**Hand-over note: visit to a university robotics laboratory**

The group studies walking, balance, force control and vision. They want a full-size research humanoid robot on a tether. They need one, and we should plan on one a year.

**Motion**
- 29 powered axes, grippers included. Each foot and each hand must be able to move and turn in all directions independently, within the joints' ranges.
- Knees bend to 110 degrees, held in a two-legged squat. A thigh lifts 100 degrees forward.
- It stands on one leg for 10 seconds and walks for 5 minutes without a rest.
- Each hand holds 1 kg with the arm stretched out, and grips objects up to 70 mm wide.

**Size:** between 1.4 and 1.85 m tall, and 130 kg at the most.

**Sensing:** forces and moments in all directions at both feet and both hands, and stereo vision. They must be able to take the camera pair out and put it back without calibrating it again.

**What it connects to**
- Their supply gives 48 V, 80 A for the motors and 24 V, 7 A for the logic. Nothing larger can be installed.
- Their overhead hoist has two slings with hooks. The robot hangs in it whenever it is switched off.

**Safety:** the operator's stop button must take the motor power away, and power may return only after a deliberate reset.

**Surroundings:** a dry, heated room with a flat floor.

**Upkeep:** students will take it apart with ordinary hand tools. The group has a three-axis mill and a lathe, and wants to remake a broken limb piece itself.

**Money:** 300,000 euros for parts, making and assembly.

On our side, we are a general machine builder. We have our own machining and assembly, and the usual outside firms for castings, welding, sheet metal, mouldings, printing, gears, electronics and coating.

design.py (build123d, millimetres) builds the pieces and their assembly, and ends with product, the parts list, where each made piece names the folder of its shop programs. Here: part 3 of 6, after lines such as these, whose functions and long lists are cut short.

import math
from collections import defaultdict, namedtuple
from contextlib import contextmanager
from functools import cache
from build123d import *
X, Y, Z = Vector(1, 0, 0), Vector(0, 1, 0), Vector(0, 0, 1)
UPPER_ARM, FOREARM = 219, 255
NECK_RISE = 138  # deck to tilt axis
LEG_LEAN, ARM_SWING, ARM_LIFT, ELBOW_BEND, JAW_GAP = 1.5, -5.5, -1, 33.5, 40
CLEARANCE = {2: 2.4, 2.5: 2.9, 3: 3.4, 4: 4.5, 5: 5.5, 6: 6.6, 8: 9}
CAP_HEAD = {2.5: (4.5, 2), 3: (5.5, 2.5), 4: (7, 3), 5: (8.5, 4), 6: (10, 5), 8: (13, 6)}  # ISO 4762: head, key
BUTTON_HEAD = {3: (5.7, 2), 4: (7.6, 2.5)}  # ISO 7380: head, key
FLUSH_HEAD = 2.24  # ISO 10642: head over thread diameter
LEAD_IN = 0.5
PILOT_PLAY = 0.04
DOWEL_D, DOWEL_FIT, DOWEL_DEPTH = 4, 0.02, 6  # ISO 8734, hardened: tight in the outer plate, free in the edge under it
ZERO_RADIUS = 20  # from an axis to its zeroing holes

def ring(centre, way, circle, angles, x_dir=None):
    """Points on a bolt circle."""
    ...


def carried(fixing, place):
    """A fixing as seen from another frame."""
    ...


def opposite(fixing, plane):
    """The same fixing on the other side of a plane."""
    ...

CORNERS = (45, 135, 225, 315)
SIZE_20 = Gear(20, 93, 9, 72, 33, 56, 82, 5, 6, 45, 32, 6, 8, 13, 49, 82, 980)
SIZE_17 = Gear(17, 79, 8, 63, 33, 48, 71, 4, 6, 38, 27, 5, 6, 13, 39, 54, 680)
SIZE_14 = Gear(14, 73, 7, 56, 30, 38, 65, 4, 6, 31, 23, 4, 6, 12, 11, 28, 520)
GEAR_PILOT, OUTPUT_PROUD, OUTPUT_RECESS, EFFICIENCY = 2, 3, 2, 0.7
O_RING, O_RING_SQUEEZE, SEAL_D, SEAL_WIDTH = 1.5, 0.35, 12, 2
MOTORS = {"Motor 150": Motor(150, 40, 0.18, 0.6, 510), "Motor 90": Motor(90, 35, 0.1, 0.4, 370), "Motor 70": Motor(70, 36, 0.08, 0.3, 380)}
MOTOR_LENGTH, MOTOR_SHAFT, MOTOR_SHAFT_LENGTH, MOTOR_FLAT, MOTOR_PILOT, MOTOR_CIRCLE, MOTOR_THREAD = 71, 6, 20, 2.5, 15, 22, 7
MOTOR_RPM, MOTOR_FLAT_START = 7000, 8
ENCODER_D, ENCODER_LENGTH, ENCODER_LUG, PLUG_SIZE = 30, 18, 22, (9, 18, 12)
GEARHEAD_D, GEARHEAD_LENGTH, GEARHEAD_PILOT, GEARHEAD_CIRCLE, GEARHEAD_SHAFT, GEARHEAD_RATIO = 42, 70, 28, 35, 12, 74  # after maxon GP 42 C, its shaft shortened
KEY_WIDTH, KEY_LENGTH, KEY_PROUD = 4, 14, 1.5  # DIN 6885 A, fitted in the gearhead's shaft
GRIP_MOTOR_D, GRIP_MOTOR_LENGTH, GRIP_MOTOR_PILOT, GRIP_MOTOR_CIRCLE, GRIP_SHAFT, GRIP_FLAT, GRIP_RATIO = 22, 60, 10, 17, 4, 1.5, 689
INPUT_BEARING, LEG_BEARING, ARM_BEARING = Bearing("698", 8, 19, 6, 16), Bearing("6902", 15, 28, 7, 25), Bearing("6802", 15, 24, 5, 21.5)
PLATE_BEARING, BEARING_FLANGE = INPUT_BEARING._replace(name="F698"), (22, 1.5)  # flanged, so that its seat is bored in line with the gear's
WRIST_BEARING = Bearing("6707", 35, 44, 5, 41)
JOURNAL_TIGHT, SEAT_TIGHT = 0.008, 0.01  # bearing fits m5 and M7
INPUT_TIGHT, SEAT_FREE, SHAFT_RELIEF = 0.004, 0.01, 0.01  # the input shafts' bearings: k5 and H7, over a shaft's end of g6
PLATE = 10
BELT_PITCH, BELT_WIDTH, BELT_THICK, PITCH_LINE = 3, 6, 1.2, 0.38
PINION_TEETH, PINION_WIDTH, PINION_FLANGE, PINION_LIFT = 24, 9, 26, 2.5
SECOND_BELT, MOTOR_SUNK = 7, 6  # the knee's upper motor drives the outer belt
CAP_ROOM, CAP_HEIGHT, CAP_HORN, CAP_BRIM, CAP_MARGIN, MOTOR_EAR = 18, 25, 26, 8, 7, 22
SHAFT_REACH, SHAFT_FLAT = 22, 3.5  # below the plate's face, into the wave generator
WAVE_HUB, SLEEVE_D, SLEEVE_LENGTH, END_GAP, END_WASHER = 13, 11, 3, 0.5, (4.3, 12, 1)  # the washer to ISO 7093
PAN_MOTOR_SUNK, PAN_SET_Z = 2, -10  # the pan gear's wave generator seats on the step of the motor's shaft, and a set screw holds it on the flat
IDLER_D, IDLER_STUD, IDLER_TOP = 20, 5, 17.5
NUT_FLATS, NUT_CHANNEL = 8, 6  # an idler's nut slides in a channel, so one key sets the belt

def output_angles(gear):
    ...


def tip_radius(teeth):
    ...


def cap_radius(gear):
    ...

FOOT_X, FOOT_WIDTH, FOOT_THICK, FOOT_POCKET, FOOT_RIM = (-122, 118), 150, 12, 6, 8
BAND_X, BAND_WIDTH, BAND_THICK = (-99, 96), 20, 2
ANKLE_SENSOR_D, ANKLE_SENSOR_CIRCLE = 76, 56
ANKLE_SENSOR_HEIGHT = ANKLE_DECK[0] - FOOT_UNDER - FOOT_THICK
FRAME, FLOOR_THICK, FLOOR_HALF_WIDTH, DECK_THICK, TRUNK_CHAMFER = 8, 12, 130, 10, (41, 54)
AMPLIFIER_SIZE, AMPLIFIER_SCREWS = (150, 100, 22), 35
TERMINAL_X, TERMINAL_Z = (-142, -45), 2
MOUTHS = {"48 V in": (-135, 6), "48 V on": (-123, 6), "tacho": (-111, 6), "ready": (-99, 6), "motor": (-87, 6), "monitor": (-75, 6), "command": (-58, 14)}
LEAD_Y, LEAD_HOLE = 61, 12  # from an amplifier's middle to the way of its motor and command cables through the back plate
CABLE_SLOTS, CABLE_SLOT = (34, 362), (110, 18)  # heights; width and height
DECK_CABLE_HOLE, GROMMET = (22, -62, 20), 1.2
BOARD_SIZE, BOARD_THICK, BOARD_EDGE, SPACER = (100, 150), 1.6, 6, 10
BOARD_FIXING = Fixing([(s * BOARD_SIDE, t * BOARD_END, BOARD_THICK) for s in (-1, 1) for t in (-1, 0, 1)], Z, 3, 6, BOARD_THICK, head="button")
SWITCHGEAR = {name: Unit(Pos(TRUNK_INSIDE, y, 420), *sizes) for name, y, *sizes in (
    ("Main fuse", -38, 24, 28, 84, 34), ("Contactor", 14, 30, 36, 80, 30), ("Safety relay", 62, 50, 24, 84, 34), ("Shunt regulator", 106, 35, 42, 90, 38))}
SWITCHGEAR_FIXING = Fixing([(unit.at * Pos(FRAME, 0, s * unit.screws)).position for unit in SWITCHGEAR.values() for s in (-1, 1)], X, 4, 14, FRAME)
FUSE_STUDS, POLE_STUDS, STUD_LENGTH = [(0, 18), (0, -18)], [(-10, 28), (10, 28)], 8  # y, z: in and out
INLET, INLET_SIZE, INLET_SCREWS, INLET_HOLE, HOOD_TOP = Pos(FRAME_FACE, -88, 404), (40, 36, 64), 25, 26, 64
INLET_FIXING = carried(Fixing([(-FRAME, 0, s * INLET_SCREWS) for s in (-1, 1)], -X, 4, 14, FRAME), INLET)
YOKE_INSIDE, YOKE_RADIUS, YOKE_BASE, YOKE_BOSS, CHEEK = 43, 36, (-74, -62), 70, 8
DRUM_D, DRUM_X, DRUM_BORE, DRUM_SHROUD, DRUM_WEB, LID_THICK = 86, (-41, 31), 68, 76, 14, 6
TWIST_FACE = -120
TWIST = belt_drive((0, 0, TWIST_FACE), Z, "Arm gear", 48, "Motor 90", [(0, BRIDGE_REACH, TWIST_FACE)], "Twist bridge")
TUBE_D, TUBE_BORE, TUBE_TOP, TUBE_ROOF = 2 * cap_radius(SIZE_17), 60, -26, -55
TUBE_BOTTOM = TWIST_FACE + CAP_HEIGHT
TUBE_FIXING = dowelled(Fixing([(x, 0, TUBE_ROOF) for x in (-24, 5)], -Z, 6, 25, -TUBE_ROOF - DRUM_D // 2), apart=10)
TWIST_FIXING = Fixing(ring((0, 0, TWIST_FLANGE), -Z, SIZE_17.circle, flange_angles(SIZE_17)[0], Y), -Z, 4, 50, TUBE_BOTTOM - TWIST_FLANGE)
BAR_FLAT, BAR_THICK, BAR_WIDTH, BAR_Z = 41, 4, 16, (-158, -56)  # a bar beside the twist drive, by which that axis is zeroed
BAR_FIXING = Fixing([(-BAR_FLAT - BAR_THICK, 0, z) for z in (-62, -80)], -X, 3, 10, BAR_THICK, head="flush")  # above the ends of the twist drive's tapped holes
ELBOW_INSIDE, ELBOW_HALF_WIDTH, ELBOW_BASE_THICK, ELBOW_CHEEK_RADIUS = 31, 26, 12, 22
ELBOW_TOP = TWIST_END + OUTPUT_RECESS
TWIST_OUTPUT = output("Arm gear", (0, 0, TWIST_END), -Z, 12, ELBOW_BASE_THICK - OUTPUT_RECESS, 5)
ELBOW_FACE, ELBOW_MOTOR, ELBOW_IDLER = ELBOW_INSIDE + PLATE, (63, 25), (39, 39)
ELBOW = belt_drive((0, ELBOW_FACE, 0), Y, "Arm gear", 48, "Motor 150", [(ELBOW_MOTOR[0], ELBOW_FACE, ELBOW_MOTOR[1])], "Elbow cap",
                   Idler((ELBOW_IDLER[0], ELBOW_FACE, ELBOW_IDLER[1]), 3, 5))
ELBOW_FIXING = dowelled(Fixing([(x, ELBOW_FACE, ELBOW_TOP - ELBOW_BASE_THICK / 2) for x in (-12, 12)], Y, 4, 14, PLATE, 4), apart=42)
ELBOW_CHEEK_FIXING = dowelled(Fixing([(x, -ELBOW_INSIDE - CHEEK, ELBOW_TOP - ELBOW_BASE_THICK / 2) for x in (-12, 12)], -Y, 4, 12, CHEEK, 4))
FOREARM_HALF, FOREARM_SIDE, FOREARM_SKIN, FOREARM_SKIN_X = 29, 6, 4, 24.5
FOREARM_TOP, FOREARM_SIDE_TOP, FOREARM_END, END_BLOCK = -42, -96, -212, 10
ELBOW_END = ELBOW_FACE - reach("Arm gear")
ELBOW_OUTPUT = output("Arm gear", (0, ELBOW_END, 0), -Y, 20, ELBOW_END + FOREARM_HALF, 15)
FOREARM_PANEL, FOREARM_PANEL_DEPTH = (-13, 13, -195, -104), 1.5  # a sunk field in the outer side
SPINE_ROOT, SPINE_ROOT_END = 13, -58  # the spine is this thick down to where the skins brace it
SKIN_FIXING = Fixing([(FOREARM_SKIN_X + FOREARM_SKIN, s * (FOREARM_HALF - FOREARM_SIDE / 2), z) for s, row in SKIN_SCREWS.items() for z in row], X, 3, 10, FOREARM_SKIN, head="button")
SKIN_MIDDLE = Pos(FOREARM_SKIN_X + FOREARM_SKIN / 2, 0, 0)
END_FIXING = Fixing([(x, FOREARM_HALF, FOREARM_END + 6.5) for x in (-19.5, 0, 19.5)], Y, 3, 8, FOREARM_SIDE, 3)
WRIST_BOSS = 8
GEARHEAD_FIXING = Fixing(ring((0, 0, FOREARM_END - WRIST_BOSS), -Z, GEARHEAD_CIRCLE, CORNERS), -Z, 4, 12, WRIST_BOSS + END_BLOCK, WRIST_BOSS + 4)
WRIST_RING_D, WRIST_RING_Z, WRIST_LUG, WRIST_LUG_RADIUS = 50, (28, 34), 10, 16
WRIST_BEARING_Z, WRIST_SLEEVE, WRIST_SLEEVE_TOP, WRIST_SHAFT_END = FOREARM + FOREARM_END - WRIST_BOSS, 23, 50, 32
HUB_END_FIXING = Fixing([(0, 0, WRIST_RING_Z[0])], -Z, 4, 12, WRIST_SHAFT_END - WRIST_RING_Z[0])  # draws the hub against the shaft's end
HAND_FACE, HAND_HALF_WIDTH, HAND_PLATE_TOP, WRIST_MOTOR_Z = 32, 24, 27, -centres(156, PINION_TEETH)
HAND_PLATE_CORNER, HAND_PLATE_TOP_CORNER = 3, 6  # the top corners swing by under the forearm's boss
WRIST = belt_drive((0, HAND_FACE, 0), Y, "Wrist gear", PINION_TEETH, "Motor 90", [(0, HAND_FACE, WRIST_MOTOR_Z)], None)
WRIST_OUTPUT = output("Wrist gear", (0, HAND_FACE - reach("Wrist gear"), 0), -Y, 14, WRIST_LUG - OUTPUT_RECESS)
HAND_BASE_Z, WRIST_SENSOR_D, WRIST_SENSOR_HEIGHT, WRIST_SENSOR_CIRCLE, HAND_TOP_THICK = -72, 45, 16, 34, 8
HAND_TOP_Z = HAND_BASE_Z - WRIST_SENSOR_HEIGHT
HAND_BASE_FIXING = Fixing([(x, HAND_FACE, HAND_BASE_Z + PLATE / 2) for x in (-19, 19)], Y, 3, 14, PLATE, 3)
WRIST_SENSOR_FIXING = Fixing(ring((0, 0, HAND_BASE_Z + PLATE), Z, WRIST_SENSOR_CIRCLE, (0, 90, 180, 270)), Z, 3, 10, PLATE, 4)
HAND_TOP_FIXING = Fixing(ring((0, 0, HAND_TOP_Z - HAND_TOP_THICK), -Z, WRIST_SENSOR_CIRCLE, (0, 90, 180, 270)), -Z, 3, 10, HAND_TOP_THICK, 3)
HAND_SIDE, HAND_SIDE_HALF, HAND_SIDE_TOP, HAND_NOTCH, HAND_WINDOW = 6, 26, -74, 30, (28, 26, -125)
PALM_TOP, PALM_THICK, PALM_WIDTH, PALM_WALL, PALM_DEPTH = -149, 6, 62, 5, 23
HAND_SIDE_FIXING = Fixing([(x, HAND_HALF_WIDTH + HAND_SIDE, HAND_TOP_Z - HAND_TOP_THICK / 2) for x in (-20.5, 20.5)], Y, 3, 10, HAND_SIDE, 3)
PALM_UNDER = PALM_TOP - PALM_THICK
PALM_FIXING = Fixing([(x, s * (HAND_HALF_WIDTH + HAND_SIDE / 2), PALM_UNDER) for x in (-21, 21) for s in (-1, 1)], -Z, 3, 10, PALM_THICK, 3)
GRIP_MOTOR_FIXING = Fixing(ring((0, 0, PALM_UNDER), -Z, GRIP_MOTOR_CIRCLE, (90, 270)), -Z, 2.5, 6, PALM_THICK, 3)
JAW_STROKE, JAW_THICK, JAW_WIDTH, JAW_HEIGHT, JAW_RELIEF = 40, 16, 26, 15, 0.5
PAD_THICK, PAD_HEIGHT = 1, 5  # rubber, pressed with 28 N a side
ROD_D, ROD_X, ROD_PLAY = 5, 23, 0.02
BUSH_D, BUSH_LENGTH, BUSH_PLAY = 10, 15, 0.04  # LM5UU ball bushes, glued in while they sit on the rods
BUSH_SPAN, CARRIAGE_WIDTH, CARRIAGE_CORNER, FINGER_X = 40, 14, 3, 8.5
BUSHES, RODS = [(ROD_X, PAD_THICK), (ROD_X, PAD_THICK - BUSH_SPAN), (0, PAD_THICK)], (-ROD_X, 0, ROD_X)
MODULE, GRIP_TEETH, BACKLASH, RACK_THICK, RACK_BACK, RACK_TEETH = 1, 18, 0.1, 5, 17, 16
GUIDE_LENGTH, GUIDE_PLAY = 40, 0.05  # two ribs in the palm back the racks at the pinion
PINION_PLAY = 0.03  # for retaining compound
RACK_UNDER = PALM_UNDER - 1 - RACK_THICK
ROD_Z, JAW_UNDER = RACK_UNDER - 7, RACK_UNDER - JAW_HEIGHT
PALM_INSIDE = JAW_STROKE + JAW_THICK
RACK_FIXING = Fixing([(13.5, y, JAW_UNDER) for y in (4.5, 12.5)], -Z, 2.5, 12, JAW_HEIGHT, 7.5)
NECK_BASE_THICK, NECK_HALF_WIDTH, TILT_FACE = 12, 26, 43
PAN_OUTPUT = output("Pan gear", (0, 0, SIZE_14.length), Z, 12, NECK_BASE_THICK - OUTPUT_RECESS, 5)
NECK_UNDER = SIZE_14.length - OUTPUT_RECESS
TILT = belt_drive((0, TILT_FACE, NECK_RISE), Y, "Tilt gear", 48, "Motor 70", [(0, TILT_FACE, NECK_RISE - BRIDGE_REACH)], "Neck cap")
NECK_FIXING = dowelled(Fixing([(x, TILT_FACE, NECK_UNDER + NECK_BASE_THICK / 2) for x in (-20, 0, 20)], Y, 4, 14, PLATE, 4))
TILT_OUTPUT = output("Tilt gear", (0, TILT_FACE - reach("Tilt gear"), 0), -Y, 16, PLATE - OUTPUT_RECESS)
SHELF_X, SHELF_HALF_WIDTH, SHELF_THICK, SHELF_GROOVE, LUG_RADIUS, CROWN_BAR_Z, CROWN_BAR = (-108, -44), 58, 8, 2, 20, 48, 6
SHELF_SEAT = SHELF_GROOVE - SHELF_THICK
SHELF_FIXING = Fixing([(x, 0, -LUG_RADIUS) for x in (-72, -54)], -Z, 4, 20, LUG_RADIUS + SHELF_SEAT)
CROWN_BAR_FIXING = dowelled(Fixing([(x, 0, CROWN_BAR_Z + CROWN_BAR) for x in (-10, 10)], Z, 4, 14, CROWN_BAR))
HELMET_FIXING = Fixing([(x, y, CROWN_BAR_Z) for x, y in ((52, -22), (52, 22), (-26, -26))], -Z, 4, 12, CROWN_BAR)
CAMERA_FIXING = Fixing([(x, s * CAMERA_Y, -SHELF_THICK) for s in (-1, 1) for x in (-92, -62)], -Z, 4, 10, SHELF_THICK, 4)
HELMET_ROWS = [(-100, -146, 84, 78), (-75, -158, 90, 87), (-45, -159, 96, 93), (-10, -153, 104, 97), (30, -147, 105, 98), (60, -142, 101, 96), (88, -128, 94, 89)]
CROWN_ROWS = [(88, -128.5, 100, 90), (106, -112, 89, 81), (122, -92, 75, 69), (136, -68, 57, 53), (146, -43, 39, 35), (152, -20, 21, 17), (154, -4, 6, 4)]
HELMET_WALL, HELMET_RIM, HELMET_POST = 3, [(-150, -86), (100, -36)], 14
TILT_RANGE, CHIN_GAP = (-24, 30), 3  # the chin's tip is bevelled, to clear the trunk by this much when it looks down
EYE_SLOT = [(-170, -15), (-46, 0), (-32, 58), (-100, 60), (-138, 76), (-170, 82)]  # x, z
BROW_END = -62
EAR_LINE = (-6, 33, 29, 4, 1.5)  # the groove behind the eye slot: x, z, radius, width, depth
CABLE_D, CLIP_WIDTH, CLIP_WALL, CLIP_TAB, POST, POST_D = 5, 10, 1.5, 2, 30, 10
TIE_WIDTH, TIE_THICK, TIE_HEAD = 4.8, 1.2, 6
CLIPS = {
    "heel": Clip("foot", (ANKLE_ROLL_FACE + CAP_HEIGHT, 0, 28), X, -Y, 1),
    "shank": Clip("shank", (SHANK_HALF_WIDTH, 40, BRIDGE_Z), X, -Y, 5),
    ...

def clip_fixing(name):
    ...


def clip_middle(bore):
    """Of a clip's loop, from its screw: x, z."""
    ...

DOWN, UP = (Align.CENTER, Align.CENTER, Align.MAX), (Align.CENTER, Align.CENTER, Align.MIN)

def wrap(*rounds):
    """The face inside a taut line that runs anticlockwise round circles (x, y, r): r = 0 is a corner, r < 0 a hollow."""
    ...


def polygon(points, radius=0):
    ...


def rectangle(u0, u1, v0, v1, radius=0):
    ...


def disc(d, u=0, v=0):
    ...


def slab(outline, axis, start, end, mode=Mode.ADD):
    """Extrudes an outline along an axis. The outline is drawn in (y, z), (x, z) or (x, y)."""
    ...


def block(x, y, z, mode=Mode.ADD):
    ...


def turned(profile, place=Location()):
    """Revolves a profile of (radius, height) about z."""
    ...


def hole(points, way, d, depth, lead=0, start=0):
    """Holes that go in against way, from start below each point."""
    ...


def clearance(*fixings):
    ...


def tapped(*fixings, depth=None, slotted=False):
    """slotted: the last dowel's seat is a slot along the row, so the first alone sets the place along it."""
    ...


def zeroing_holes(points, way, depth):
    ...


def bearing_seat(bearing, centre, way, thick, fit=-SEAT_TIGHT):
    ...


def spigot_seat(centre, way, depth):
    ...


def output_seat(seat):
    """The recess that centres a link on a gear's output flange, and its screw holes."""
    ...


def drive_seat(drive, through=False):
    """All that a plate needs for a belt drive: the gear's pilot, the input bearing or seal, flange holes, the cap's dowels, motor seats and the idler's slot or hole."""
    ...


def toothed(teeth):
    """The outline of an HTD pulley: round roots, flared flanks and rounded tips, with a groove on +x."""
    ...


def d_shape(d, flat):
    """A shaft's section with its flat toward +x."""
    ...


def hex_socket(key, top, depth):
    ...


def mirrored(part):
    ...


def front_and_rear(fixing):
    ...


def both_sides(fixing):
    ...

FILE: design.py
def make_arm_tube():
    """The upper arm's barrel, with a saddle for the drum, and flats for the pointer and a clip."""
    r = TUBE_D / 2
    with BuildPart() as tube:
        turned([(0, TUBE_TOP), (0, TUBE_ROOF), (TUBE_BORE / 2, TUBE_ROOF), (TUBE_BORE / 2, TUBE_BOTTOM), (r, TUBE_BOTTOM), (r, TUBE_TOP)])
        slab(disc(DRUM_D), X, -r, r, Mode.SUBTRACT)
        slab(disc(SIZE_20.flange + 4), X, DRUM_X[1], r, Mode.SUBTRACT)
        for s in (-1, 1):
            block((s * r, s * BAR_FLAT), (-r, r), (TUBE_BOTTOM, TUBE_TOP), Mode.SUBTRACT)
        clearance(TUBE_FIXING._replace(thick=TUBE_FIXING.thick + 1))
        tapped(*both_sides(TWIST_FIXING), BAR_FIXING, clip_fixing("arm"))
    return tube.part


def make_twist_plate():
    with BuildPart() as plate:
        slab(disc(TUBE_D), Z, TWIST_FACE - PLATE, TWIST_FACE)
        drive_seat(TWIST, through=True)
    return plate.part


def make_twist_pointer():
    """Relieved below the tube, to pass the twist drive."""
    with BuildPart() as bar:
        slab(rectangle(-BAR_WIDTH / 2, BAR_WIDTH / 2, *BAR_Z, 2), X, -BAR_FLAT - BAR_THICK, -BAR_FLAT)
        block((-TUBE_D / 2 - 0.3, -BAR_FLAT), (-BAR_WIDTH, BAR_WIDTH), (BAR_Z[0], TUBE_BOTTOM + 1), Mode.SUBTRACT)
        zeroing_holes([(-BAR_FLAT - BAR_THICK, 0, BAR_Z[0] + 5)], -X, BAR_THICK)
        clearance(BAR_FIXING)
    return bar.part


def make_elbow_base():
    with BuildPart() as base:
        block((-ELBOW_HALF_WIDTH, ELBOW_HALF_WIDTH), (-ELBOW_INSIDE, ELBOW_INSIDE), (ELBOW_TOP - ELBOW_BASE_THICK, ELBOW_TOP))
        output_seat(TWIST_OUTPUT)
        for way in (-X, X):
            zeroing_holes([way * ELBOW_HALF_WIDTH + Z * (ELBOW_TOP - ELBOW_BASE_THICK / 2)], way, DOWEL_DEPTH)
        tapped(ELBOW_FIXING, ELBOW_CHEEK_FIXING)
    return base.part


def make_right_elbow_plate():
    """The elbow's outer cheek, with an ear for the motor."""
    with BuildPart() as plate:
        slab(wrap((0, 0, cap_radius(SIZE_17)), (*ELBOW_MOTOR, MOTOR_EAR), (ELBOW_IDLER[0], ELBOW_TOP - 12, 12), (-ELBOW_HALF_WIDTH, ELBOW_TOP, 0)), Y, ELBOW_INSIDE, ELBOW_FACE)
        drive_seat(ELBOW)
        clearance(ELBOW_FIXING)
    return plate.part


def make_left_elbow_plate():
    return mirrored(make_right_elbow_plate())


def make_elbow_cheek():
    with BuildPart() as cheek:
        slab(wrap((0, 0, ELBOW_CHEEK_RADIUS), (ELBOW_HALF_WIDTH, ELBOW_TOP, 0), (-ELBOW_HALF_WIDTH, ELBOW_TOP, 0)), Y, -ELBOW_INSIDE - CHEEK, -ELBOW_INSIDE)
        bearing_seat(ARM_BEARING, (0, -ELBOW_INSIDE - CHEEK, 0), -Y, CHEEK)
        zeroing_holes([(0, -ELBOW_INSIDE - CHEEK, ZERO_RADIUS)], -Y, CHEEK)
        clearance(ELBOW_CHEEK_FIXING)
    return cheek.part


def make_forearm_spine():
    """The forearm's inner side, with a boss that reaches across to the elbow gear."""
    w = FOREARM_SKIN_X
    with BuildPart() as spine:
        slab(wrap((0, 0, w), (-w, FOREARM_END, 0), (w, FOREARM_END, 0)), Y, -FOREARM_HALF, FOREARM_SIDE - FOREARM_HALF)
        block((-w, w), (-FOREARM_HALF, SPINE_ROOT - FOREARM_HALF), (SPINE_ROOT_END, 0))
        slab(disc(2 * w), Y, FOREARM_SIDE - FOREARM_HALF, ELBOW_END + OUTPUT_RECESS)
        zeroing_holes([(0, -FOREARM_HALF, ZERO_RADIUS)], -Y, DOWEL_DEPTH)
        output_seat(ELBOW_OUTPUT)
        spigot_seat((0, -FOREARM_HALF, 0), -Y, ELBOW_OUTPUT.fixing.thick)
        clearance(opposite(END_FIXING, Plane.XZ))
        tapped(*front_and_rear(SKIN_FIXING))
    return spine.part

def make_forearm_side():
    """Leaves the twist motor's encoder open."""
    with BuildPart() as side:
        block((-FOREARM_SKIN_X, FOREARM_SKIN_X), (FOREARM_HALF - FOREARM_SIDE, FOREARM_HALF), (FOREARM_END, FOREARM_SIDE_TOP))
        slab(rectangle(*FOREARM_PANEL, 4), Y, FOREARM_HALF - FOREARM_PANEL_DEPTH, FOREARM_HALF, Mode.SUBTRACT)
        clearance(END_FIXING)
        tapped(*front_and_rear(SKIN_FIXING))
    return side.part


def make_forearm_skin():
    with BuildPart() as skin:
        block((-FOREARM_SKIN / 2, FOREARM_SKIN / 2), (-FOREARM_HALF, FOREARM_HALF), (FOREARM_END, FOREARM_TOP))
        clearance(carried(SKIN_FIXING, SKIN_MIDDLE.inverse()))
        tapped(carried(clip_fixing("forearm"), SKIN_MIDDLE.inverse()), depth=FOREARM_SKIN)
    return skin.part


def make_forearm_end():
    """The flange of the twist gearmotor; its boss holds the bearing that carries the hand."""
    inside, under, top = FOREARM_HALF - FOREARM_SIDE, FOREARM_END - WRIST_BOSS, FOREARM_END + END_BLOCK
    with BuildPart() as end:
        block((-FOREARM_SKIN_X, FOREARM_SKIN_X), (-inside, inside), (FOREARM_END, top))
        slab(disc(WRIST_RING_D), Z, under, FOREARM_END)
        hole([(0, 0, top)], Z, GEARHEAD_PILOT + PILOT_PLAY, 2.5, LEAD_IN)
        hole([(0, 0, top)], Z, WRIST_SLEEVE + 1, top - under)
        bearing_seat(WRIST_BEARING, (0, 0, under), -Z, WRIST_BEARING.width + 1, SEAT_FREE)
        clearance(GEARHEAD_FIXING)
        tapped(*both_sides(END_FIXING))
    return end.part


def make_wrist_hub():
    """Keyed to the twist shaft and borne by the forearm's bearing; its lug holds the wrist gear's output, and a flat lets the hand's plate swing by."""
    (under, top), face, r = WRIST_RING_Z, WRIST_OUTPUT.centre.Y + OUTPUT_RECESS, WRIST_LUG_RADIUS
    journal, shoulder, step = (WRIST_BEARING.bore + JOURNAL_TIGHT) / 2, WRIST_BEARING.bore / 2 + 1, WRIST_BEARING_Z + WRIST_BEARING.width
    key_way = [(0, y, (KEY_WIDTH + 0.02) / 2) for y in (0, GEARHEAD_SHAFT / 2 + KEY_PROUD + 0.1)]
    with BuildPart() as hub:
        turned([(0, under), (WRIST_RING_D / 2, under), (WRIST_RING_D / 2, top), (shoulder, top), (shoulder, WRIST_BEARING_Z), (journal, WRIST_BEARING_Z),
                (journal, step), (WRIST_SLEEVE / 2, step), (WRIST_SLEEVE / 2, WRIST_SLEEVE_TOP), (0, WRIST_SLEEVE_TOP)])
        block((-WRIST_RING_D, WRIST_RING_D), (HAND_FACE - PLATE - 1, WRIST_RING_D), WRIST_RING_Z, Mode.SUBTRACT)
        slab(wrap((0, 0, r), (r, under, 0), (-r, under, 0)), Y, face - WRIST_LUG, face)
        hole([(0, 0, WRIST_SLEEVE_TOP)], Z, GEARHEAD_SHAFT + 0.02, WRIST_SLEEVE_TOP - WRIST_SHAFT_END, LEAD_IN)
        slab(wrap(*key_way), Z, WRIST_SLEEVE_TOP - KEY_LENGTH - 0.5, WRIST_SLEEVE_TOP, Mode.SUBTRACT)
        clearance(HUB_END_FIXING)
        output_seat(WRIST_OUTPUT)
    return hub.part


def make_hand_plate():
    """Carries the wrist drive."""
    with BuildPart() as plate:
        block((-HAND_HALF_WIDTH, HAND_HALF_WIDTH), (HAND_FACE - PLATE, HAND_FACE), (HAND_BASE_Z, HAND_PLATE_TOP))
        lower, upper = plate.edges().filter_by(Axis.Y).group_by(Axis.Z)
        fillet(lower, HAND_PLATE_CORNER)
        fillet(upper, HAND_PLATE_TOP_CORNER)
        drive_seat(WRIST)
        clearance(HAND_BASE_FIXING)
        tapped(*front_and_rear(clip_fixing("hand")))
    return plate.part


def make_hand_base():
    with BuildPart() as base:
        block((-HAND_HALF_WIDTH, HAND_HALF_WIDTH), (-HAND_HALF_WIDTH, HAND_FACE - PLATE), (HAND_BASE_Z, HAND_BASE_Z + PLATE))
        clearance(WRIST_SENSOR_FIXING)
        tapped(HAND_BASE_FIXING)
    return base.part


def make_hand_top():
    with BuildPart() as top:
        block((-HAND_SIDE_HALF, HAND_SIDE_HALF), (-HAND_HALF_WIDTH, HAND_HALF_WIDTH), (HAND_TOP_Z - HAND_TOP_THICK, HAND_TOP_Z))
        hole([(0, 0, HAND_TOP_Z)], Z, GRIP_MOTOR_D + 1, HAND_TOP_THICK)
        clearance(HAND_TOP_FIXING)
        tapped(*both_sides(HAND_SIDE_FIXING))
    return top.part


def make_hand_side():
    """Its two prongs guard the force sensor."""
    y, (w, h, z) = (HAND_HALF_WIDTH, HAND_HALF_WIDTH + HAND_SIDE), HAND_WINDOW
    with BuildPart() as side:
        block((-HAND_SIDE_HALF, HAND_SIDE_HALF), y, (PALM_TOP, HAND_SIDE_TOP))
        slab(rectangle(-HAND_NOTCH / 2, HAND_NOTCH / 2, HAND_TOP_Z - HAND_TOP_THICK - 6, HAND_BASE_Z + 10, 4), Y, *y, Mode.SUBTRACT)
        slab(rectangle(-w / 2, w / 2, z - h / 2, z + h / 2, 4), Y, *y, Mode.SUBTRACT)
        clearance(HAND_SIDE_FIXING)
        tapped(PALM_FIXING)
    return side.part


def make_palm():
    """The gripper's rail: three guide rods lie between its end walls, and the racks slide between its ribs."""
    end = PALM_INSIDE + PALM_WALL
    with BuildPart() as palm:
        block((-PALM_WIDTH / 2, PALM_WIDTH / 2), (-end, end), (PALM_TOP - PALM_DEPTH, PALM_TOP))
        block((-PALM_WIDTH, PALM_WIDTH), (-PALM_INSIDE, PALM_INSIDE), (PALM_TOP - PALM_DEPTH, PALM_UNDER), Mode.SUBTRACT)
        for s in (-1, 1):
            block((s * (RACK_BACK + GUIDE_PLAY), s * PALM_WIDTH / 2), (-GUIDE_LENGTH / 2, GUIDE_LENGTH / 2), (RACK_UNDER, PALM_UNDER))
        hole([(0, 0, PALM_TOP)], Z, GRIP_MOTOR_PILOT + PILOT_PLAY, PALM_THICK, LEAD_IN)
        hole([(x, end, ROD_Z) for x in RODS], Y, ROD_D, 2 * end)
        clearance(PALM_FIXING, GRIP_MOTOR_FIXING)
    return palm.part


def make_jaw():
    """Runs on three ball bushes; its carriage reaches past the other jaw. Its pad grips at y = 0, below the rods; the tapped holes take fingers for a given task."""
    tip, inner, outer, tail = -JAW_WIDTH / 2, ROD_X - CARRIAGE_WIDTH / 2, ROD_X + CARRIAGE_WIDTH / 2, PAD_THICK - BUSH_SPAN
    with BuildSketch() as plan:
        add(polygon([(tip, PAD_THICK), (inner, PAD_THICK), (inner, tail), (outer, tail), (outer, JAW_THICK), (tip, JAW_THICK)]))
        fillet(plan.vertices().sort_by_distance((inner, PAD_THICK))[0], CARRIAGE_CORNER)
    with BuildPart() as jaw:
        slab(plan.sketch, Z, JAW_UNDER, RACK_UNDER - JAW_RELIEF)
        block((RACK_BACK - 7, RACK_BACK), (PAD_THICK, JAW_THICK), (JAW_UNDER, RACK_UNDER))
        hole([(x, JAW_THICK, ROD_Z) for x in (0, ROD_X)], Y, BUSH_D, JAW_THICK - tail)
        hole([(s * FINGER_X, (PAD_THICK + JAW_THICK) / 2, JAW_UNDER) for s in (-1, 1)], -Z, 4, 9)
        clearance(RACK_FIXING)
    return jaw.part


def make_rack():
    """Module 1; it reaches from its jaw past the pinion."""
    line, pitch, flank = GRIP_TEETH * MODULE / 2, math.pi * MODULE, math.tan(math.radians(20))
    gap = lambda x: pitch / 4 + BACKLASH / 2 - (x - line) * flank
    with BuildPart() as rack:
        block((line - MODULE, RACK_BACK), (-JAW_GAP / 2 - (RACK_TEETH / 2 + 0.5) * pitch, JAW_THICK), (RACK_UNDER, RACK_UNDER + RACK_THICK))
        for k in range(-RACK_TEETH // 2, RACK_TEETH // 2 + 1):
            y, tip, root = k * pitch - JAW_GAP / 2, line - MODULE, line + 1.25 * MODULE
            slab(polygon([(tip, y - gap(tip)), (root, y - gap(root)), (root, y + gap(root)), (tip, y + gap(tip))]), Z, RACK_UNDER, RACK_UNDER + RACK_THICK, Mode.SUBTRACT)
        tapped(RACK_FIXING, depth=RACK_THICK)
    return rack.part


def make_grip_pinion():
    """Involute teeth, one of them on +x; the bore has the motor shaft's flat."""
    line = GRIP_TEETH * MODULE / 2
    base, root, tip = line * math.cos(math.radians(20)), line - 1.25 * MODULE, line + MODULE
    involute = lambda r: math.tan(a := math.acos(min(base / r, 1))) - a
    half = lambda r: math.degrees((math.pi * MODULE / 2 - BACKLASH) / (2 * line) + involute(line) - involute(r))
    flank = lambda s: [Vector(r, 0).rotate(Axis.Z, s * half(r)) for r in (base, line - 0.2, line + 0.4, tip)]
    with BuildSketch() as tooth:
        with BuildLine():
            for s in (-1, 1):
                Line((0, 0), flank(s)[0])
                Spline(*flank(s))
            ThreePointArc(flank(-1)[-1], (tip, 0), flank(1)[-1])
        make_face()
    with BuildPart() as pinion:
        with BuildSketch(Plane.XY.offset(RACK_UNDER)):
            Circle(root)
            with PolarLocations(0, GRIP_TEETH):
                add(tooth.sketch)
            add(d_shape(GRIP_SHAFT + PINION_PLAY, GRIP_FLAT + PINION_PLAY / 2), mode=Mode.SUBTRACT)
        extrude(amount=RACK_THICK)
    return pinion.part


# ================================================================ neck and head
def make_neck_base():
    with BuildPart() as base:
        slab(wrap((0, 0, NECK_HALF_WIDTH), (NECK_HALF_WIDTH, TILT_FACE - PLATE, 0), (-NECK_HALF_WIDTH, TILT_FACE - PLATE, 0)), Z, NECK_UNDER, NECK_UNDER + NECK_BASE_THICK)
        output_seat(PAN_OUTPUT)
        tapped(NECK_FIXING)
    return base.part


def make_neck_plate():
    """Carries the tilt drive."""
    w, waist = NECK_HALF_WIDTH, (NECK_HALF_WIDTH + 17, NECK_RISE - 45, -20)
    with BuildPart() as plate:
        slab(wrap((0, NECK_RISE, cap_radius(SIZE_14)), (-waist[0], *waist[1:]), (-w, NECK_UNDER, 0), (w, NECK_UNDER, 0), (w, CLIPS["neck"].seat[2] + CLIP_WIDTH, 0), waist), Y, TILT_FACE - PLATE, TILT_FACE)
        drive_seat(TILT)
        clearance(NECK_FIXING)
        tapped(clip_fixing("neck"))
    return plate.part


def make_head_lug():
    """Sits on the tilt gear; one arm reaches forward under the cameras, the other up to the helmet."""
    face = TILT_OUTPUT.centre.Y + OUTPUT_RECESS
    with BuildPart() as lug:
        slab(wrap((0, 0, LUG_RADIUS), (18, CROWN_BAR_Z, 0), (-18, CROWN_BAR_Z, 0), (-34, SHELF_SEAT + 10, -10), (-80, SHELF_SEAT, 0), (-80, -LUG_RADIUS, 0)), Y, face - PLATE, face)
        output_seat(TILT_OUTPUT)
        clearance(SHELF_FIXING)
        tapped(CROWN_BAR_FIXING)
    return lug.part


def make_camera_shelf():
    with BuildPart() as shelf:
        slab(rectangle(*SHELF_X, -SHELF_HALF_WIDTH, SHELF_HALF_WIDTH, 8), Z, -SHELF_THICK, 0)
        block(SHELF_X, (-(PLATE + PILOT_PLAY) / 2, (PLATE + PILOT_PLAY) / 2), (-SHELF_THICK, SHELF_SEAT), Mode.SUBTRACT)
        clearance(CAMERA_FIXING)
        tapped(SHELF_FIXING, depth=-SHELF_SEAT)
    return shelf.part


def make_crown_bar():
    with BuildPart() as bar:
        slab(rectangle(-34, 60, -34, 30, 8), Z, CROWN_BAR_Z, CROWN_BAR_Z + CROWN_BAR)
        clearance(CROWN_BAR_FIXING, HELMET_FIXING)
    return bar.part


def helmet_body(rows, inset=0):
    """A loft through level ellipses."""
    return Solid.make_loft([Wire([Edge.make_ellipse((rear - front) / 2 - inset, half - inset, Plane(((front + rear) / 2, 0, z)))]) for z, front, rear, half in rows])


def helmet_room(wall=HELMET_WALL):
    return helmet_body([*HELMET_ROWS[:-1], *[(z - 3, front + 1, rear - 4, half - 1) for z, front, rear, half in CROWN_ROWS[:-1]]], wall)


def make_helmet():
    """A shell with a chin guard, an open slot under a brow for the cameras, and a groove round each ear."""
    (x0, z0), (x1, z1) = HELMET_RIM
    x, z, r, width, depth = EAR_LINE
    ear = lambda r: wrap((x, z, r), (EYE_SLOT[1][0] - 10, z + r - 2, 0), (EYE_SLOT[1][0] - 10, z - r - 3, 0))
    across = lambda outline: extrude(Plane.XZ * outline, 120, both=True, mode=Mode.PRIVATE)
    groove = across(ear(r + width / 2) - ear(r - width / 2)) - helmet_body(HELMET_ROWS, depth)
    edge = [(BROW_END, EYE_SLOT[2][1]), *EYE_SLOT[3:]]
    brow = across(polygon([*[(x, z - 2) for x, z in edge], *[(x, z + HELMET_WALL) for x, z in edge[::-1]]])) & helmet_room(HELMET_WALL - 1)
    with BuildPart() as helmet:
        add(helmet_body(HELMET_ROWS))
        split(bisect_by=Plane((x0, 0, z0), z_dir=(z0 - z1, 0, x1 - x0)))
        split(bisect_by=Plane((0, 0, 0), z_dir=Z.rotate(Axis.Y, -TILT_RANGE[0])).offset(CHIN_GAP - NECK_RISE))
        add(helmet_room(), mode=Mode.SUBTRACT)
        add(groove, mode=Mode.SUBTRACT)
        add(brow)
        slab(polygon(EYE_SLOT), Y, -120, 120, Mode.SUBTRACT)
    return helmet.part


def make_helmet_crown():
    """Glued onto the shell, over which it stands out behind; three posts carry both."""
    with BuildPart() as crown:
        add(helmet_body(CROWN_ROWS))
        add(helmet_room(), mode=Mode.SUBTRACT)
        for x, y, z in HELMET_FIXING.points:
            add(Solid.make_cylinder(HELMET_POST / 2, 120, Plane((x, y, z + CROWN_BAR))) & helmet_room(HELMET_WALL - 1))
        hole(HELMET_FIXING.points, -Z, HELMET_FIXING.d + 1, 10, start=CROWN_BAR)
    return crown.part


# ================================================================ bought parts
def make_screw(head, d, length):
    tip = [(0, -length), (0.38 * d, -length), (d / 2, 0.12 * d - length)]
    with BuildPart() as screw:
        if head == "cap":
            across, key = CAP_HEAD[d]
            turned([*tip, (d / 2, 0), (across / 2, 0), (across / 2, 0.9 * d), (0.45 * across, d), (0, d)])
            hex_socket(key, d, 0.55 * d)
        elif head == "button":
            across, key = BUTTON_HEAD[d]
            turned([*tip, (d / 2, 0), (across / 2, 0), (across / 2, 0.1 * d), (0.4 * across, 0.36 * d), (0.26 * across, 0.55 * d), (0, 0.55 * d)])
            hex_socket(key, 0.55 * d, 0.33 * d)
        elif head == "flush":
            turned([*tip, (d / 2, (1 - FLUSH_HEAD) * d / 2), (FLUSH_HEAD * d / 2, 0), (0, 0)])
            hex_socket(round(1.25 * d) / 2, 0, 0.4 * d)
        else:
            turned([*tip, (d / 2, 0), (0, 0)])
            hex_socket(d / 2, 0, 0.6 * d)
    return screw.part


def make_dowel(length):
    with BuildPart() as dowel:
        Cylinder(DOWEL_D / 2, length, align=UP)
        chamfer(dowel.edges().filter_by(GeomType.CIRCLE), 0.3)
    return dowel.part


def make_nut():
    with BuildPart() as nut:
        with BuildSketch():
            RegularPolygon(NUT_FLATS / 2, 6, major_radius=False)
            Circle(IDLER_STUD / 2, mode=Mode.SUBTRACT)
        extrude(amount=4.7)
    return nut.part


def tube_part(bore, outside, start, end):
    with BuildPart() as tube:
        slab(disc(outside) - disc(bore), Z, start, end)
    return tube.part


def make_bearing_ring(bearing, inner):
    race = bearing.bore + 0.32 * (bearing.outside - bearing.bore)
    with BuildPart() as part:
        slab(disc(race) - disc(bearing.bore) if inner else disc(bearing.outside) - disc(race + 0.5), Z, 0, bearing.width)
        if bearing == PLATE_BEARING and not inner:
            slab(disc(BEARING_FLANGE[0]) - disc(bearing.outside), Z, bearing.width - BEARING_FLANGE[1], bearing.width)
    return part.part


def o_ring_bore(gear):
    return int(gear.pilot - 2 * O_RING)


def make_o_ring(gear):
    with BuildPart() as part:
        Torus((o_ring_bore(gear) + O_RING) / 2, O_RING / 2)
    return part.part


def make_shaft_seal():
    """Its outer face is z = 0."""
    r, lip = SEAL_D / 2 + 0.02, MOTOR_SHAFT / 2 - 0.02
    with BuildPart() as seal:
        turned([(r, 0), (lip + 0.5, 0), (lip, -SEAL_WIDTH / 2), (lip, -SEAL_WIDTH), (lip + 0.8, -SEAL_WIDTH), (lip + 1.2, -0.8), (r - 1, -0.8), (r - 1, -SEAL_WIDTH), (r, -SEAL_WIDTH)])
    return seal.part


def make_ball_bush():
    return tube_part(ROD_D + ROD_PLAY, BUSH_D - BUSH_PLAY, 0, BUSH_LENGTH)


def gear_race(gear, play):
    """The cross roller race round a gear's output flange, from its outer end inward."""
    r, z = gear.out_d / 2 + play, OUTPUT_PROUD - gear.length
    return [(r, z), (r, z + 1), (r + 3, z + 4), (r, z + 7)]


def cup_radius(gear):
    return gear.pilot / 2 - 2.5


def make_gear_housing(gear):
    """Circular spline and output bearing's outer ring; the flange has tapped and plain holes in turn."""
    cup, end = cup_radius(gear), OUTPUT_PROUD - gear.length
    wide = max(cup + 1.5, gear.out_d / 2 + 0.1)
    step = 360 / gear.holes
    with BuildPart() as housing:
        turned([*gear_race(gear, 0.1), (gear.out_d / 2 + 0.1, gear.out_t - gear.length), (wide + 0.5, gear.out_t - gear.length), (wide + 0.5, -9), (cup + 0.1, -9), (cup + 0.1, GEAR_PILOT),
                (gear.pilot / 2, GEAR_PILOT), (gear.pilot / 2, 0), (gear.flange / 2, 0), (gear.flange / 2, -gear.flange_t), (gear.body / 2, -gear.flange_t),
                (gear.body / 2, end + 1), (gear.body / 2 - 1, end)][::-1])
        hole(ring((0, 0, 0), Z, gear.circle, [(k + 0.5) * step for k in range(gear.holes)]), Z, gear.bolt, gear.flange_t)
        hole(ring((0, 0, 0), Z, gear.circle, [k * step for k in range(gear.holes)]), Z, CLEARANCE[gear.bolt], gear.flange_t)
    return housing.part


def make_gear_output(gear):
    """Output flange and flexspline."""
    cup, floor = cup_radius(gear), gear.out_t - gear.length
    with BuildPart() as part:
        turned([(0, -gear.length), (gear.out_d / 2, -gear.length), *gear_race(gear, 0), (gear.out_d / 2, floor + 0.5), (cup, floor + 1), (cup, 0), (cup - 0.8, 0),
                (cup - 0.8, floor + 2), (0, floor + 2)])
        hole(ring((0, 0, -gear.length), -Z, gear.out_circle, output_angles(gear)), -Z, gear.out_bolt, gear.out_t - 1)
    return part.part


def wave_hub_radius(gear):
    return min(9, cup_radius(gear) / 2)


def make_wave_generator(gear):
    """It comes loose with its unit. Where it sits on a motor's own shaft, its hub is tapped for a set screw."""
    rim, hub, end, on_motor = cup_radius(gear) - 0.9, wave_hub_radius(gear), PLATE - SHAFT_REACH, gear.bore == MOTOR_SHAFT
    seat = DECK_THICK - PAN_MOTOR_SUNK - MOTOR_FLAT_START if on_motor else end + WAVE_HUB
    with BuildPart() as wave:
        turned([(0, end), (hub, end), (hub, -8), (rim, -8), (rim, -1), (hub, -1), (hub, seat), (0, seat)])
        if gear.bore:
            slab(d_shape(gear.bore + 0.02, gear.bore / 2 - 0.49), Z, end, seat, Mode.SUBTRACT)
        else:
            slab(disc(MOTOR_SHAFT), Z, seat, PLATE + 1)
            slab(d_shape(MOTOR_SHAFT, MOTOR_FLAT), Z, PLATE + 1, MOTOR_SHAFT_LENGTH + 1)
        if on_motor:
            hole([(hub, 0, PAN_SET_Z)], X, 3, hub)
    return wave.part


def make_shaft_sleeve():
    return tube_part(INPUT_BEARING.bore + 0.1, SLEEVE_D, -SLEEVE_LENGTH, 0)


def make_end_washer():
    bore, outside, thick = END_WASHER
    return tube_part(bore, outside, -thick, 0)


def encoder(end):
    """The optical encoder on a motor's rear end, its lug toward +x."""
    slab(wrap((0, 0, ENCODER_D / 2), (ENCODER_LUG - 2, -12, 2), (ENCODER_LUG - 2, 12, 2)), Z, end - ENCODER_LENGTH, end)


def make_motor_case(motor):
    r, shaft = motor.d / 2, MOTOR_SHAFT / 2 + 0.05
    with BuildPart() as case:
        turned([(0, -MOTOR_LENGTH), (r - 1, -MOTOR_LENGTH), (r, 1 - MOTOR_LENGTH), (r, 0), (MOTOR_PILOT / 2, 0), (MOTOR_PILOT / 2, 2), (shaft, 2), (shaft, -9),
                (r - 3, -9), (r - 3, 9 - MOTOR_LENGTH), (shaft, 9 - MOTOR_LENGTH), (shaft, 2 - MOTOR_LENGTH), (0, 2 - MOTOR_LENGTH)])
        encoder(-MOTOR_LENGTH)
        hole(ring((0, 0, 0), Z, MOTOR_CIRCLE, range(0, 360, 60)), Z, 3, MOTOR_THREAD)
    return case.part


def make_motor_rotor(motor):
    r, shaft = motor.d / 2 - 3.5, MOTOR_SHAFT / 2
    with BuildPart() as rotor:
        turned([(0, 2.1 - MOTOR_LENGTH), (shaft, 2.1 - MOTOR_LENGTH), (shaft, 9.1 - MOTOR_LENGTH), (r, 9.1 - MOTOR_LENGTH), (r, -9.1), (shaft, -9.1), (shaft, MOTOR_FLAT_START), (0, MOTOR_FLAT_START)])
        slab(d_shape(MOTOR_SHAFT, MOTOR_FLAT), Z, MOTOR_FLAT_START, MOTOR_SHAFT_LENGTH)
    return rotor.part


def make_motor_plug():
    """The keyed, latching plug on the encoder's lug; the motor's rear end is z = 0."""
    depth, width, height = PLUG_SIZE
    with BuildPart() as plug:
        block((ENCODER_LUG, ENCODER_LUG + depth), (-width / 2, width / 2), (-3 - height, -3))
        block((ENCODER_LUG, ENCODER_LUG + depth), (-2, 2), (-3, -2))
    return plug.part


def gearmotor_shaft(d, length=3, play=0):
    """The round part of a gearmotor's output shaft, with the collar that its bearings hold."""
    r = d / 2 + play
    with BuildPart() as shaft:
        turned([(0, -12 - play), (r + 3, -12 - play), (r + 3, play - 4), (r, play - 4), (r, length), (0, length)])
    return shaft.part


def make_twist_motor_case():
    r, end = MOTORS["Motor 70"].d / 2, -GEARHEAD_LENGTH - MOTOR_LENGTH
    room = gearmotor_shaft(GEARHEAD_SHAFT, play=0.05)
    with BuildPart() as case:
        turned([(0, end), (r, end), (r, -GEARHEAD_LENGTH), (GEARHEAD_D / 2, -GEARHEAD_LENGTH), (GEARHEAD_D / 2, 0), (GEARHEAD_PILOT / 2, 0), (GEARHEAD_PILOT / 2, 2), (0, 2)])
        encoder(end)
        add(room, mode=Mode.SUBTRACT)
        hole(ring((0, 0, 0), Z, GEARHEAD_CIRCLE, CORNERS), Z, 4, 10)
    return case.part


TWIST_SHAFT, TWIST_SHAFT_THREAD = FOREARM + FOREARM_END + END_BLOCK - WRIST_SHAFT_END, 10


def make_twist_motor_shaft():
    """With its key toward +x, and a tapped centre hole."""
    start, r = TWIST_SHAFT + WRIST_SHAFT_END - WRIST_SLEEVE_TOP, KEY_WIDTH / 2
    with BuildPart() as shaft:
        add(gearmotor_shaft(GEARHEAD_SHAFT, TWIST_SHAFT))
        slab(wrap((0, start + r, r), (0, start + KEY_LENGTH - r, r)), X, 0, GEARHEAD_SHAFT / 2 + KEY_PROUD)
        hole([(0, 0, TWIST_SHAFT)], Z, HUB_END_FIXING.d, TWIST_SHAFT_THREAD)
    return shaft.part


def make_grip_motor_case():
    r, room = GRIP_MOTOR_D / 2, gearmotor_shaft(GRIP_SHAFT, play=0.05)
    with BuildPart() as case:
        turned([(0, -GRIP_MOTOR_LENGTH), (r, -GRIP_MOTOR_LENGTH), (r, 0), (GRIP_MOTOR_PILOT / 2, 0), (GRIP_MOTOR_PILOT / 2, 2), (0, 2)])
        add(room, mode=Mode.SUBTRACT)
        hole(ring((0, 0, 0), Z, GRIP_MOTOR_CIRCLE, (90, 270)), Z, 2.5, 5)
    return case.part


def make_grip_motor_shaft():
    with BuildPart() as shaft:
        add(gearmotor_shaft(GRIP_SHAFT))
        slab(d_shape(GRIP_SHAFT, GRIP_FLAT), Z, 3, PALM_TOP - RACK_UNDER)
    return shaft.part


def make_motor_pulley():
    """Flanged, with an M3 hole for the set screw."""
    with BuildPart() as pulley:
        slab(toothed(PINION_TEETH), Z, 1, PINION_WIDTH - 1)
        for z in (0, PINION_WIDTH - 1):
            slab(disc(PINION_FLANGE), Z, z, z + 1)
        for z, way in ((0, -Z), (PINION_WIDTH, Z)):
            hole([(0, 0, z)], way, 16, 1)
        hole([(0, 0, PINION_WIDTH)], Z, MOTOR_SHAFT + 0.02, PINION_WIDTH)
        hole([(PINION_FLANGE / 2, 0, PINION_WIDTH / 2)], X, 3, PINION_FLANGE / 2)
    return pulley.part


def belt_wheels(drive, k):
    """The circles that a belt's inner face runs round, anticlockwise."""
    wheels = [(0, 0, tip_radius(drive.teeth)), (drive.motors[k].X, drive.motors[k].Y, tip_radius(PINION_TEETH))]
    if (idler := drive.idler) and k == len(drive.motors) - 1:
        wheels.insert(1 if idler.at.Y < 0 else 2, (idler.at.X, idler.at.Y, IDLER_D / 2 if idler.inside else -IDLER_D / 2 - BELT_THICK))
    return wheels


def belt_length(drive, k):
    pitch_line = wrap(*[(x, y, r + PITCH_LINE) for x, y, r in belt_wheels(drive, k)])
    return round(pitch_line.face().outer_wire().length / BELT_PITCH) * BELT_PITCH


def make_belt(drive, k=0):
    """Its back, from the pulleys' tips outward."""
    wheels = belt_wheels(drive, k)
    with BuildPart() as belt:
        slab(wrap(*[(x, y, r + BELT_THICK) for x, y, r in wheels]) - wrap(*wheels), Z, -BELT_WIDTH / 2, BELT_WIDTH / 2)
    return belt.part


def make_idler_stud():
    """With a key socket in each end."""
    top = IDLER_TOP + 2
    with BuildPart() as stud:
        turned([(0, -PLATE), (IDLER_STUD / 2, -PLATE), (IDLER_STUD / 2, 0), (6, 0), (6, 2.9), (4, 2.9), (4, IDLER_TOP + 0.1), (6, IDLER_TOP + 0.1), (6, top), (0, top)])
        hex_socket(4, top, 4)
        hex_socket(2.5, 2.5 - PLATE, 2.5)
    return stud.part


def make_idler_roller(belt=0):
    """Spans the belt of this number; at the knee it stands clear above the inner one."""
    return tube_part(8.1, IDLER_D, 3 + belt * (SECOND_BELT + 0.5), IDLER_TOP)


def make_foot_band():
    with BuildPart() as band:
        half = FOOT_WIDTH / 2
        outside = rectangle(-half - BAND_THICK, half + BAND_THICK, -BAND_THICK, FOOT_THICK + BAND_THICK, BAND_THICK)
        slab(outside - rectangle(-half, half, 0, FOOT_THICK), X, -BAND_WIDTH / 2, BAND_WIDTH / 2)
    return band.part


def force_sensor(d, height, circle, angles, bolt, depth):
    """Six axes; tapped on both faces, its socket toward +x."""
    with BuildPart() as sensor:
        r, seam = d / 2, 0.75 * height
        turned([(0, 0), (r, 0), (r, seam), (r - 1, seam), (r - 1, seam + 1), (r, seam + 1), (r, height), (0, height)])
        block((r - 2, r + d / 10), (-d / 10, d / 10), (0.2 * height, 0.6 * height))
        hole(ring((0, 0, height), Z, circle, angles), Z, bolt, depth)
        hole(ring((0, 0, 0), -Z, circle, angles), -Z, bolt, depth)
    return sensor.part


def make_ankle_sensor():
    return force_sensor(ANKLE_SENSOR_D, ANKLE_SENSOR_HEIGHT, ANKLE_SENSOR_CIRCLE, CORNERS, 6, 13)


def make_wrist_sensor():
    return force_sensor(WRIST_SENSOR_D, WRIST_SENSOR_HEIGHT, WRIST_SENSOR_CIRCLE, (0, 90, 180, 270), 3, 7)


def make_jaw_pad():
    with BuildPart() as pad:
        block((-JAW_WIDTH / 2, JAW_WIDTH / 2), (0, PAD_THICK), (JAW_UNDER, JAW_UNDER + PAD_HEIGHT))
    return pad.part


def make_guide_rod():
    with BuildPart() as rod:
        Cylinder((ROD_D - ROD_PLAY) / 2, 2 * (PALM_INSIDE + PALM_WALL))
        chamfer(rod.edges().filter_by(GeomType.CIRCLE), LEAD_IN)
    return rod.part


def make_amplifier_frame():
    """A heat plate with a foot; the foot's face is x = 0."""
    length, width, height = AMPLIFIER_SIZE
    with BuildPart() as frame:
        block((-length, 0), (-width / 2, width / 2), (-height / 2, 3 - height / 2))
        block((-12, 0), (-width / 2, width / 2), (-height / 2, height / 2))
        hole([(0, s * AMPLIFIER_SCREWS, 0) for s in (-1, 1)], X, 4, 11)
    return frame.part


def make_amplifier_board():
    """The board, with its capacitors, choke and chips."""
    length, width, height = AMPLIFIER_SIZE
    top = 5 - height / 2
    with BuildPart() as board:
        block((-length, -12), (-width / 2, width / 2), (top - 2, top))
        block((-100, -40), (-40, -25), (top, top + 5))
        block((-45, -22), (-10, 15), (top, top + 13))
        for x in (-125, -100, -75):
            slab(disc(18, x, 0), Z, top, top + 14)
    return board.part


def make_grip_amplifier_board():
    """A small linear stage on a card of the same size."""
    length, width, height = AMPLIFIER_SIZE
    top = 5 - height / 2
    with BuildPart() as board:
        block((-length, -12), (-width / 2, width / 2), (top - 2, top))
        block((-70, -40), (-40, -25), (top, top + 5))
        slab(disc(10, -125, 0), Z, top, top + 12)
    return board.part

def make_amplifier_terminals():
    """Plug-in terminals along the board's +y edge. The two for the supply are bridged inside, for 30 A."""
    _, width, height = AMPLIFIER_SIZE
    with BuildPart() as terminals:
        block(TERMINAL_X, (width / 2 - 14, width / 2), (5 - height / 2, height / 2 - 2))
        for x, across in MOUTHS.values():
            with Locations((x, width / 2, TERMINAL_Z)):
                Box(across, 4, 6, mode=Mode.SUBTRACT)
    return terminals.part


def grommet(length, width, depth):
    """Lines a hole or a slot; its flange lies on z = 0."""
    outline = lambda by: wrap(*[(s * (length - width) / 2, 0, width / 2 + by) for s in (-1, 1)]) if length > width else disc(width + 2 * by)
    with BuildPart() as part:
        slab(outline(0), Z, -depth, 0)
        slab(outline(1.5), Z, 0, 1.5)
        slab(outline(-GROMMET), Z, -depth, 1.5, Mode.SUBTRACT)
    return part.part


def make_lead_grommet():
    return grommet(LEAD_HOLE, LEAD_HOLE, FRAME)


def make_slot_grommet():
    return grommet(*CABLE_SLOT, FRAME)


def make_deck_grommet():
    return grommet(DECK_CABLE_HOLE[2], DECK_CABLE_HOLE[2], DECK_THICK)


def make_clip(bore):
    """Its tab lies on z = 0, round the screw; the cables run along y."""
    x, z = clip_middle(bore)
    with BuildPart() as clip:
        slab(wrap((0, 0, CLIP_WIDTH / 2), (x, -CLIP_WIDTH / 2, 0), (x, CLIP_WIDTH / 2, 0)), Z, 0, CLIP_TAB)
        slab(disc(bore + 2 * CLIP_WALL - 0.1, x, z), Y, -CLIP_WIDTH / 2, CLIP_WIDTH / 2)
        slab(disc(bore, x, z), Y, -CLIP_WIDTH / 2, CLIP_WIDTH / 2, Mode.SUBTRACT)
        hole([(0, 0, CLIP_TAB)], Z, CLEARANCE[4], CLIP_TAB)
    return clip.part


def make_clip_post():
    return tube_part(CLEARANCE[4], POST_D, -POST, 0)


def tied_pair(d):
    """Where two leads lie side by side on a motor of this diameter."""
    return [(math.sqrt((d / 2 + CABLE_D) * d / 2), s * CABLE_D / 2) for s in (-1, 1)]


def make_motor_tie(d):
    """Drawn tight round a motor and its two leads; its tail is cut off at the head."""
    rounds = [(0, 0, d / 2), *[(*p, CABLE_D / 2) for p in tied_pair(d)]]
    outline = lambda by: wrap(*[(x, y, r + by) for x, y, r in rounds])
    head = max(x + r for x, _, r in rounds)
    with BuildPart() as tie:
        slab(outline(TIE_THICK) - outline(0), Z, -TIE_WIDTH / 2, TIE_WIDTH / 2)
        with Locations((head + TIE_HEAD / 3 + 0.1, 0, 0)):
            Box(2 * TIE_HEAD / 3, TIE_HEAD, TIE_HEAD)
    return tie.part


def make_spacer():
    with BuildPart() as spacer:
        with BuildSketch():
            RegularPolygon(2.75, 6, major_radius=False)
            Circle(BOARD_FIXING.d / 2, mode=Mode.SUBTRACT)
        extrude(amount=-SPACER)
    return spacer.part


def switchgear(name, studs=(), blocks=()):
    """A unit on the back plate, its base at x = 0: with studs for the heavy wires at (y, z), and terminal blocks at z for the light ones."""
    unit = SWITCHGEAR[name]
    front = -unit.depth
    with BuildPart() as part:
        slab(rectangle(-unit.width / 2, unit.width / 2, -unit.height / 2, unit.height / 2, 3), X, front, 0)
        for y, z in studs:
            slab(disc(8, y, z), X, front - STUD_LENGTH, front)
        for z in blocks:
            block((front - STUD_LENGTH, front), (-10, 10), (z - 4, z + 4))
        hole([(0, 0, s * unit.screws) for s in (-1, 1)], X, SWITCHGEAR_FIXING.d, 8)
    return part.part


def make_main_fuse():
    return switchgear("Main fuse", FUSE_STUDS, [0])


def make_contactor():
    return switchgear("Contactor", POLE_STUDS, [-20])


def make_safety_relay():
    return switchgear("Safety relay", blocks=[-32, -16, 16, 32])


def make_shunt_regulator():
    return switchgear("Shunt regulator", blocks=[-36])


def make_tether_socket():
    """An angled bulkhead housing; its flange is x = 0."""
    depth, width, height = INLET_SIZE
    with BuildPart() as socket:
        slab(polygon([(0, -height / 2), (depth / 3, -height / 2), (depth, 0), (depth, height / 2), (0, height / 2)]), Y, -width / 2, width / 2)
        hole([(0, 0, s * INLET_SCREWS) for s in (-1, 1)], -X, INLET_FIXING.d, 8)
    return socket.part


def make_tether_plug():
    depth, width, height = INLET_SIZE
    with BuildPart() as plug:
        slab(rectangle(depth - width, depth, -width / 2, width / 2, 4), Z, height / 2, HOOD_TOP - 12)
        slab(disc(width - 2, depth - width / 2, 0), Z, HOOD_TOP - 12, HOOD_TOP)
    return plug.part
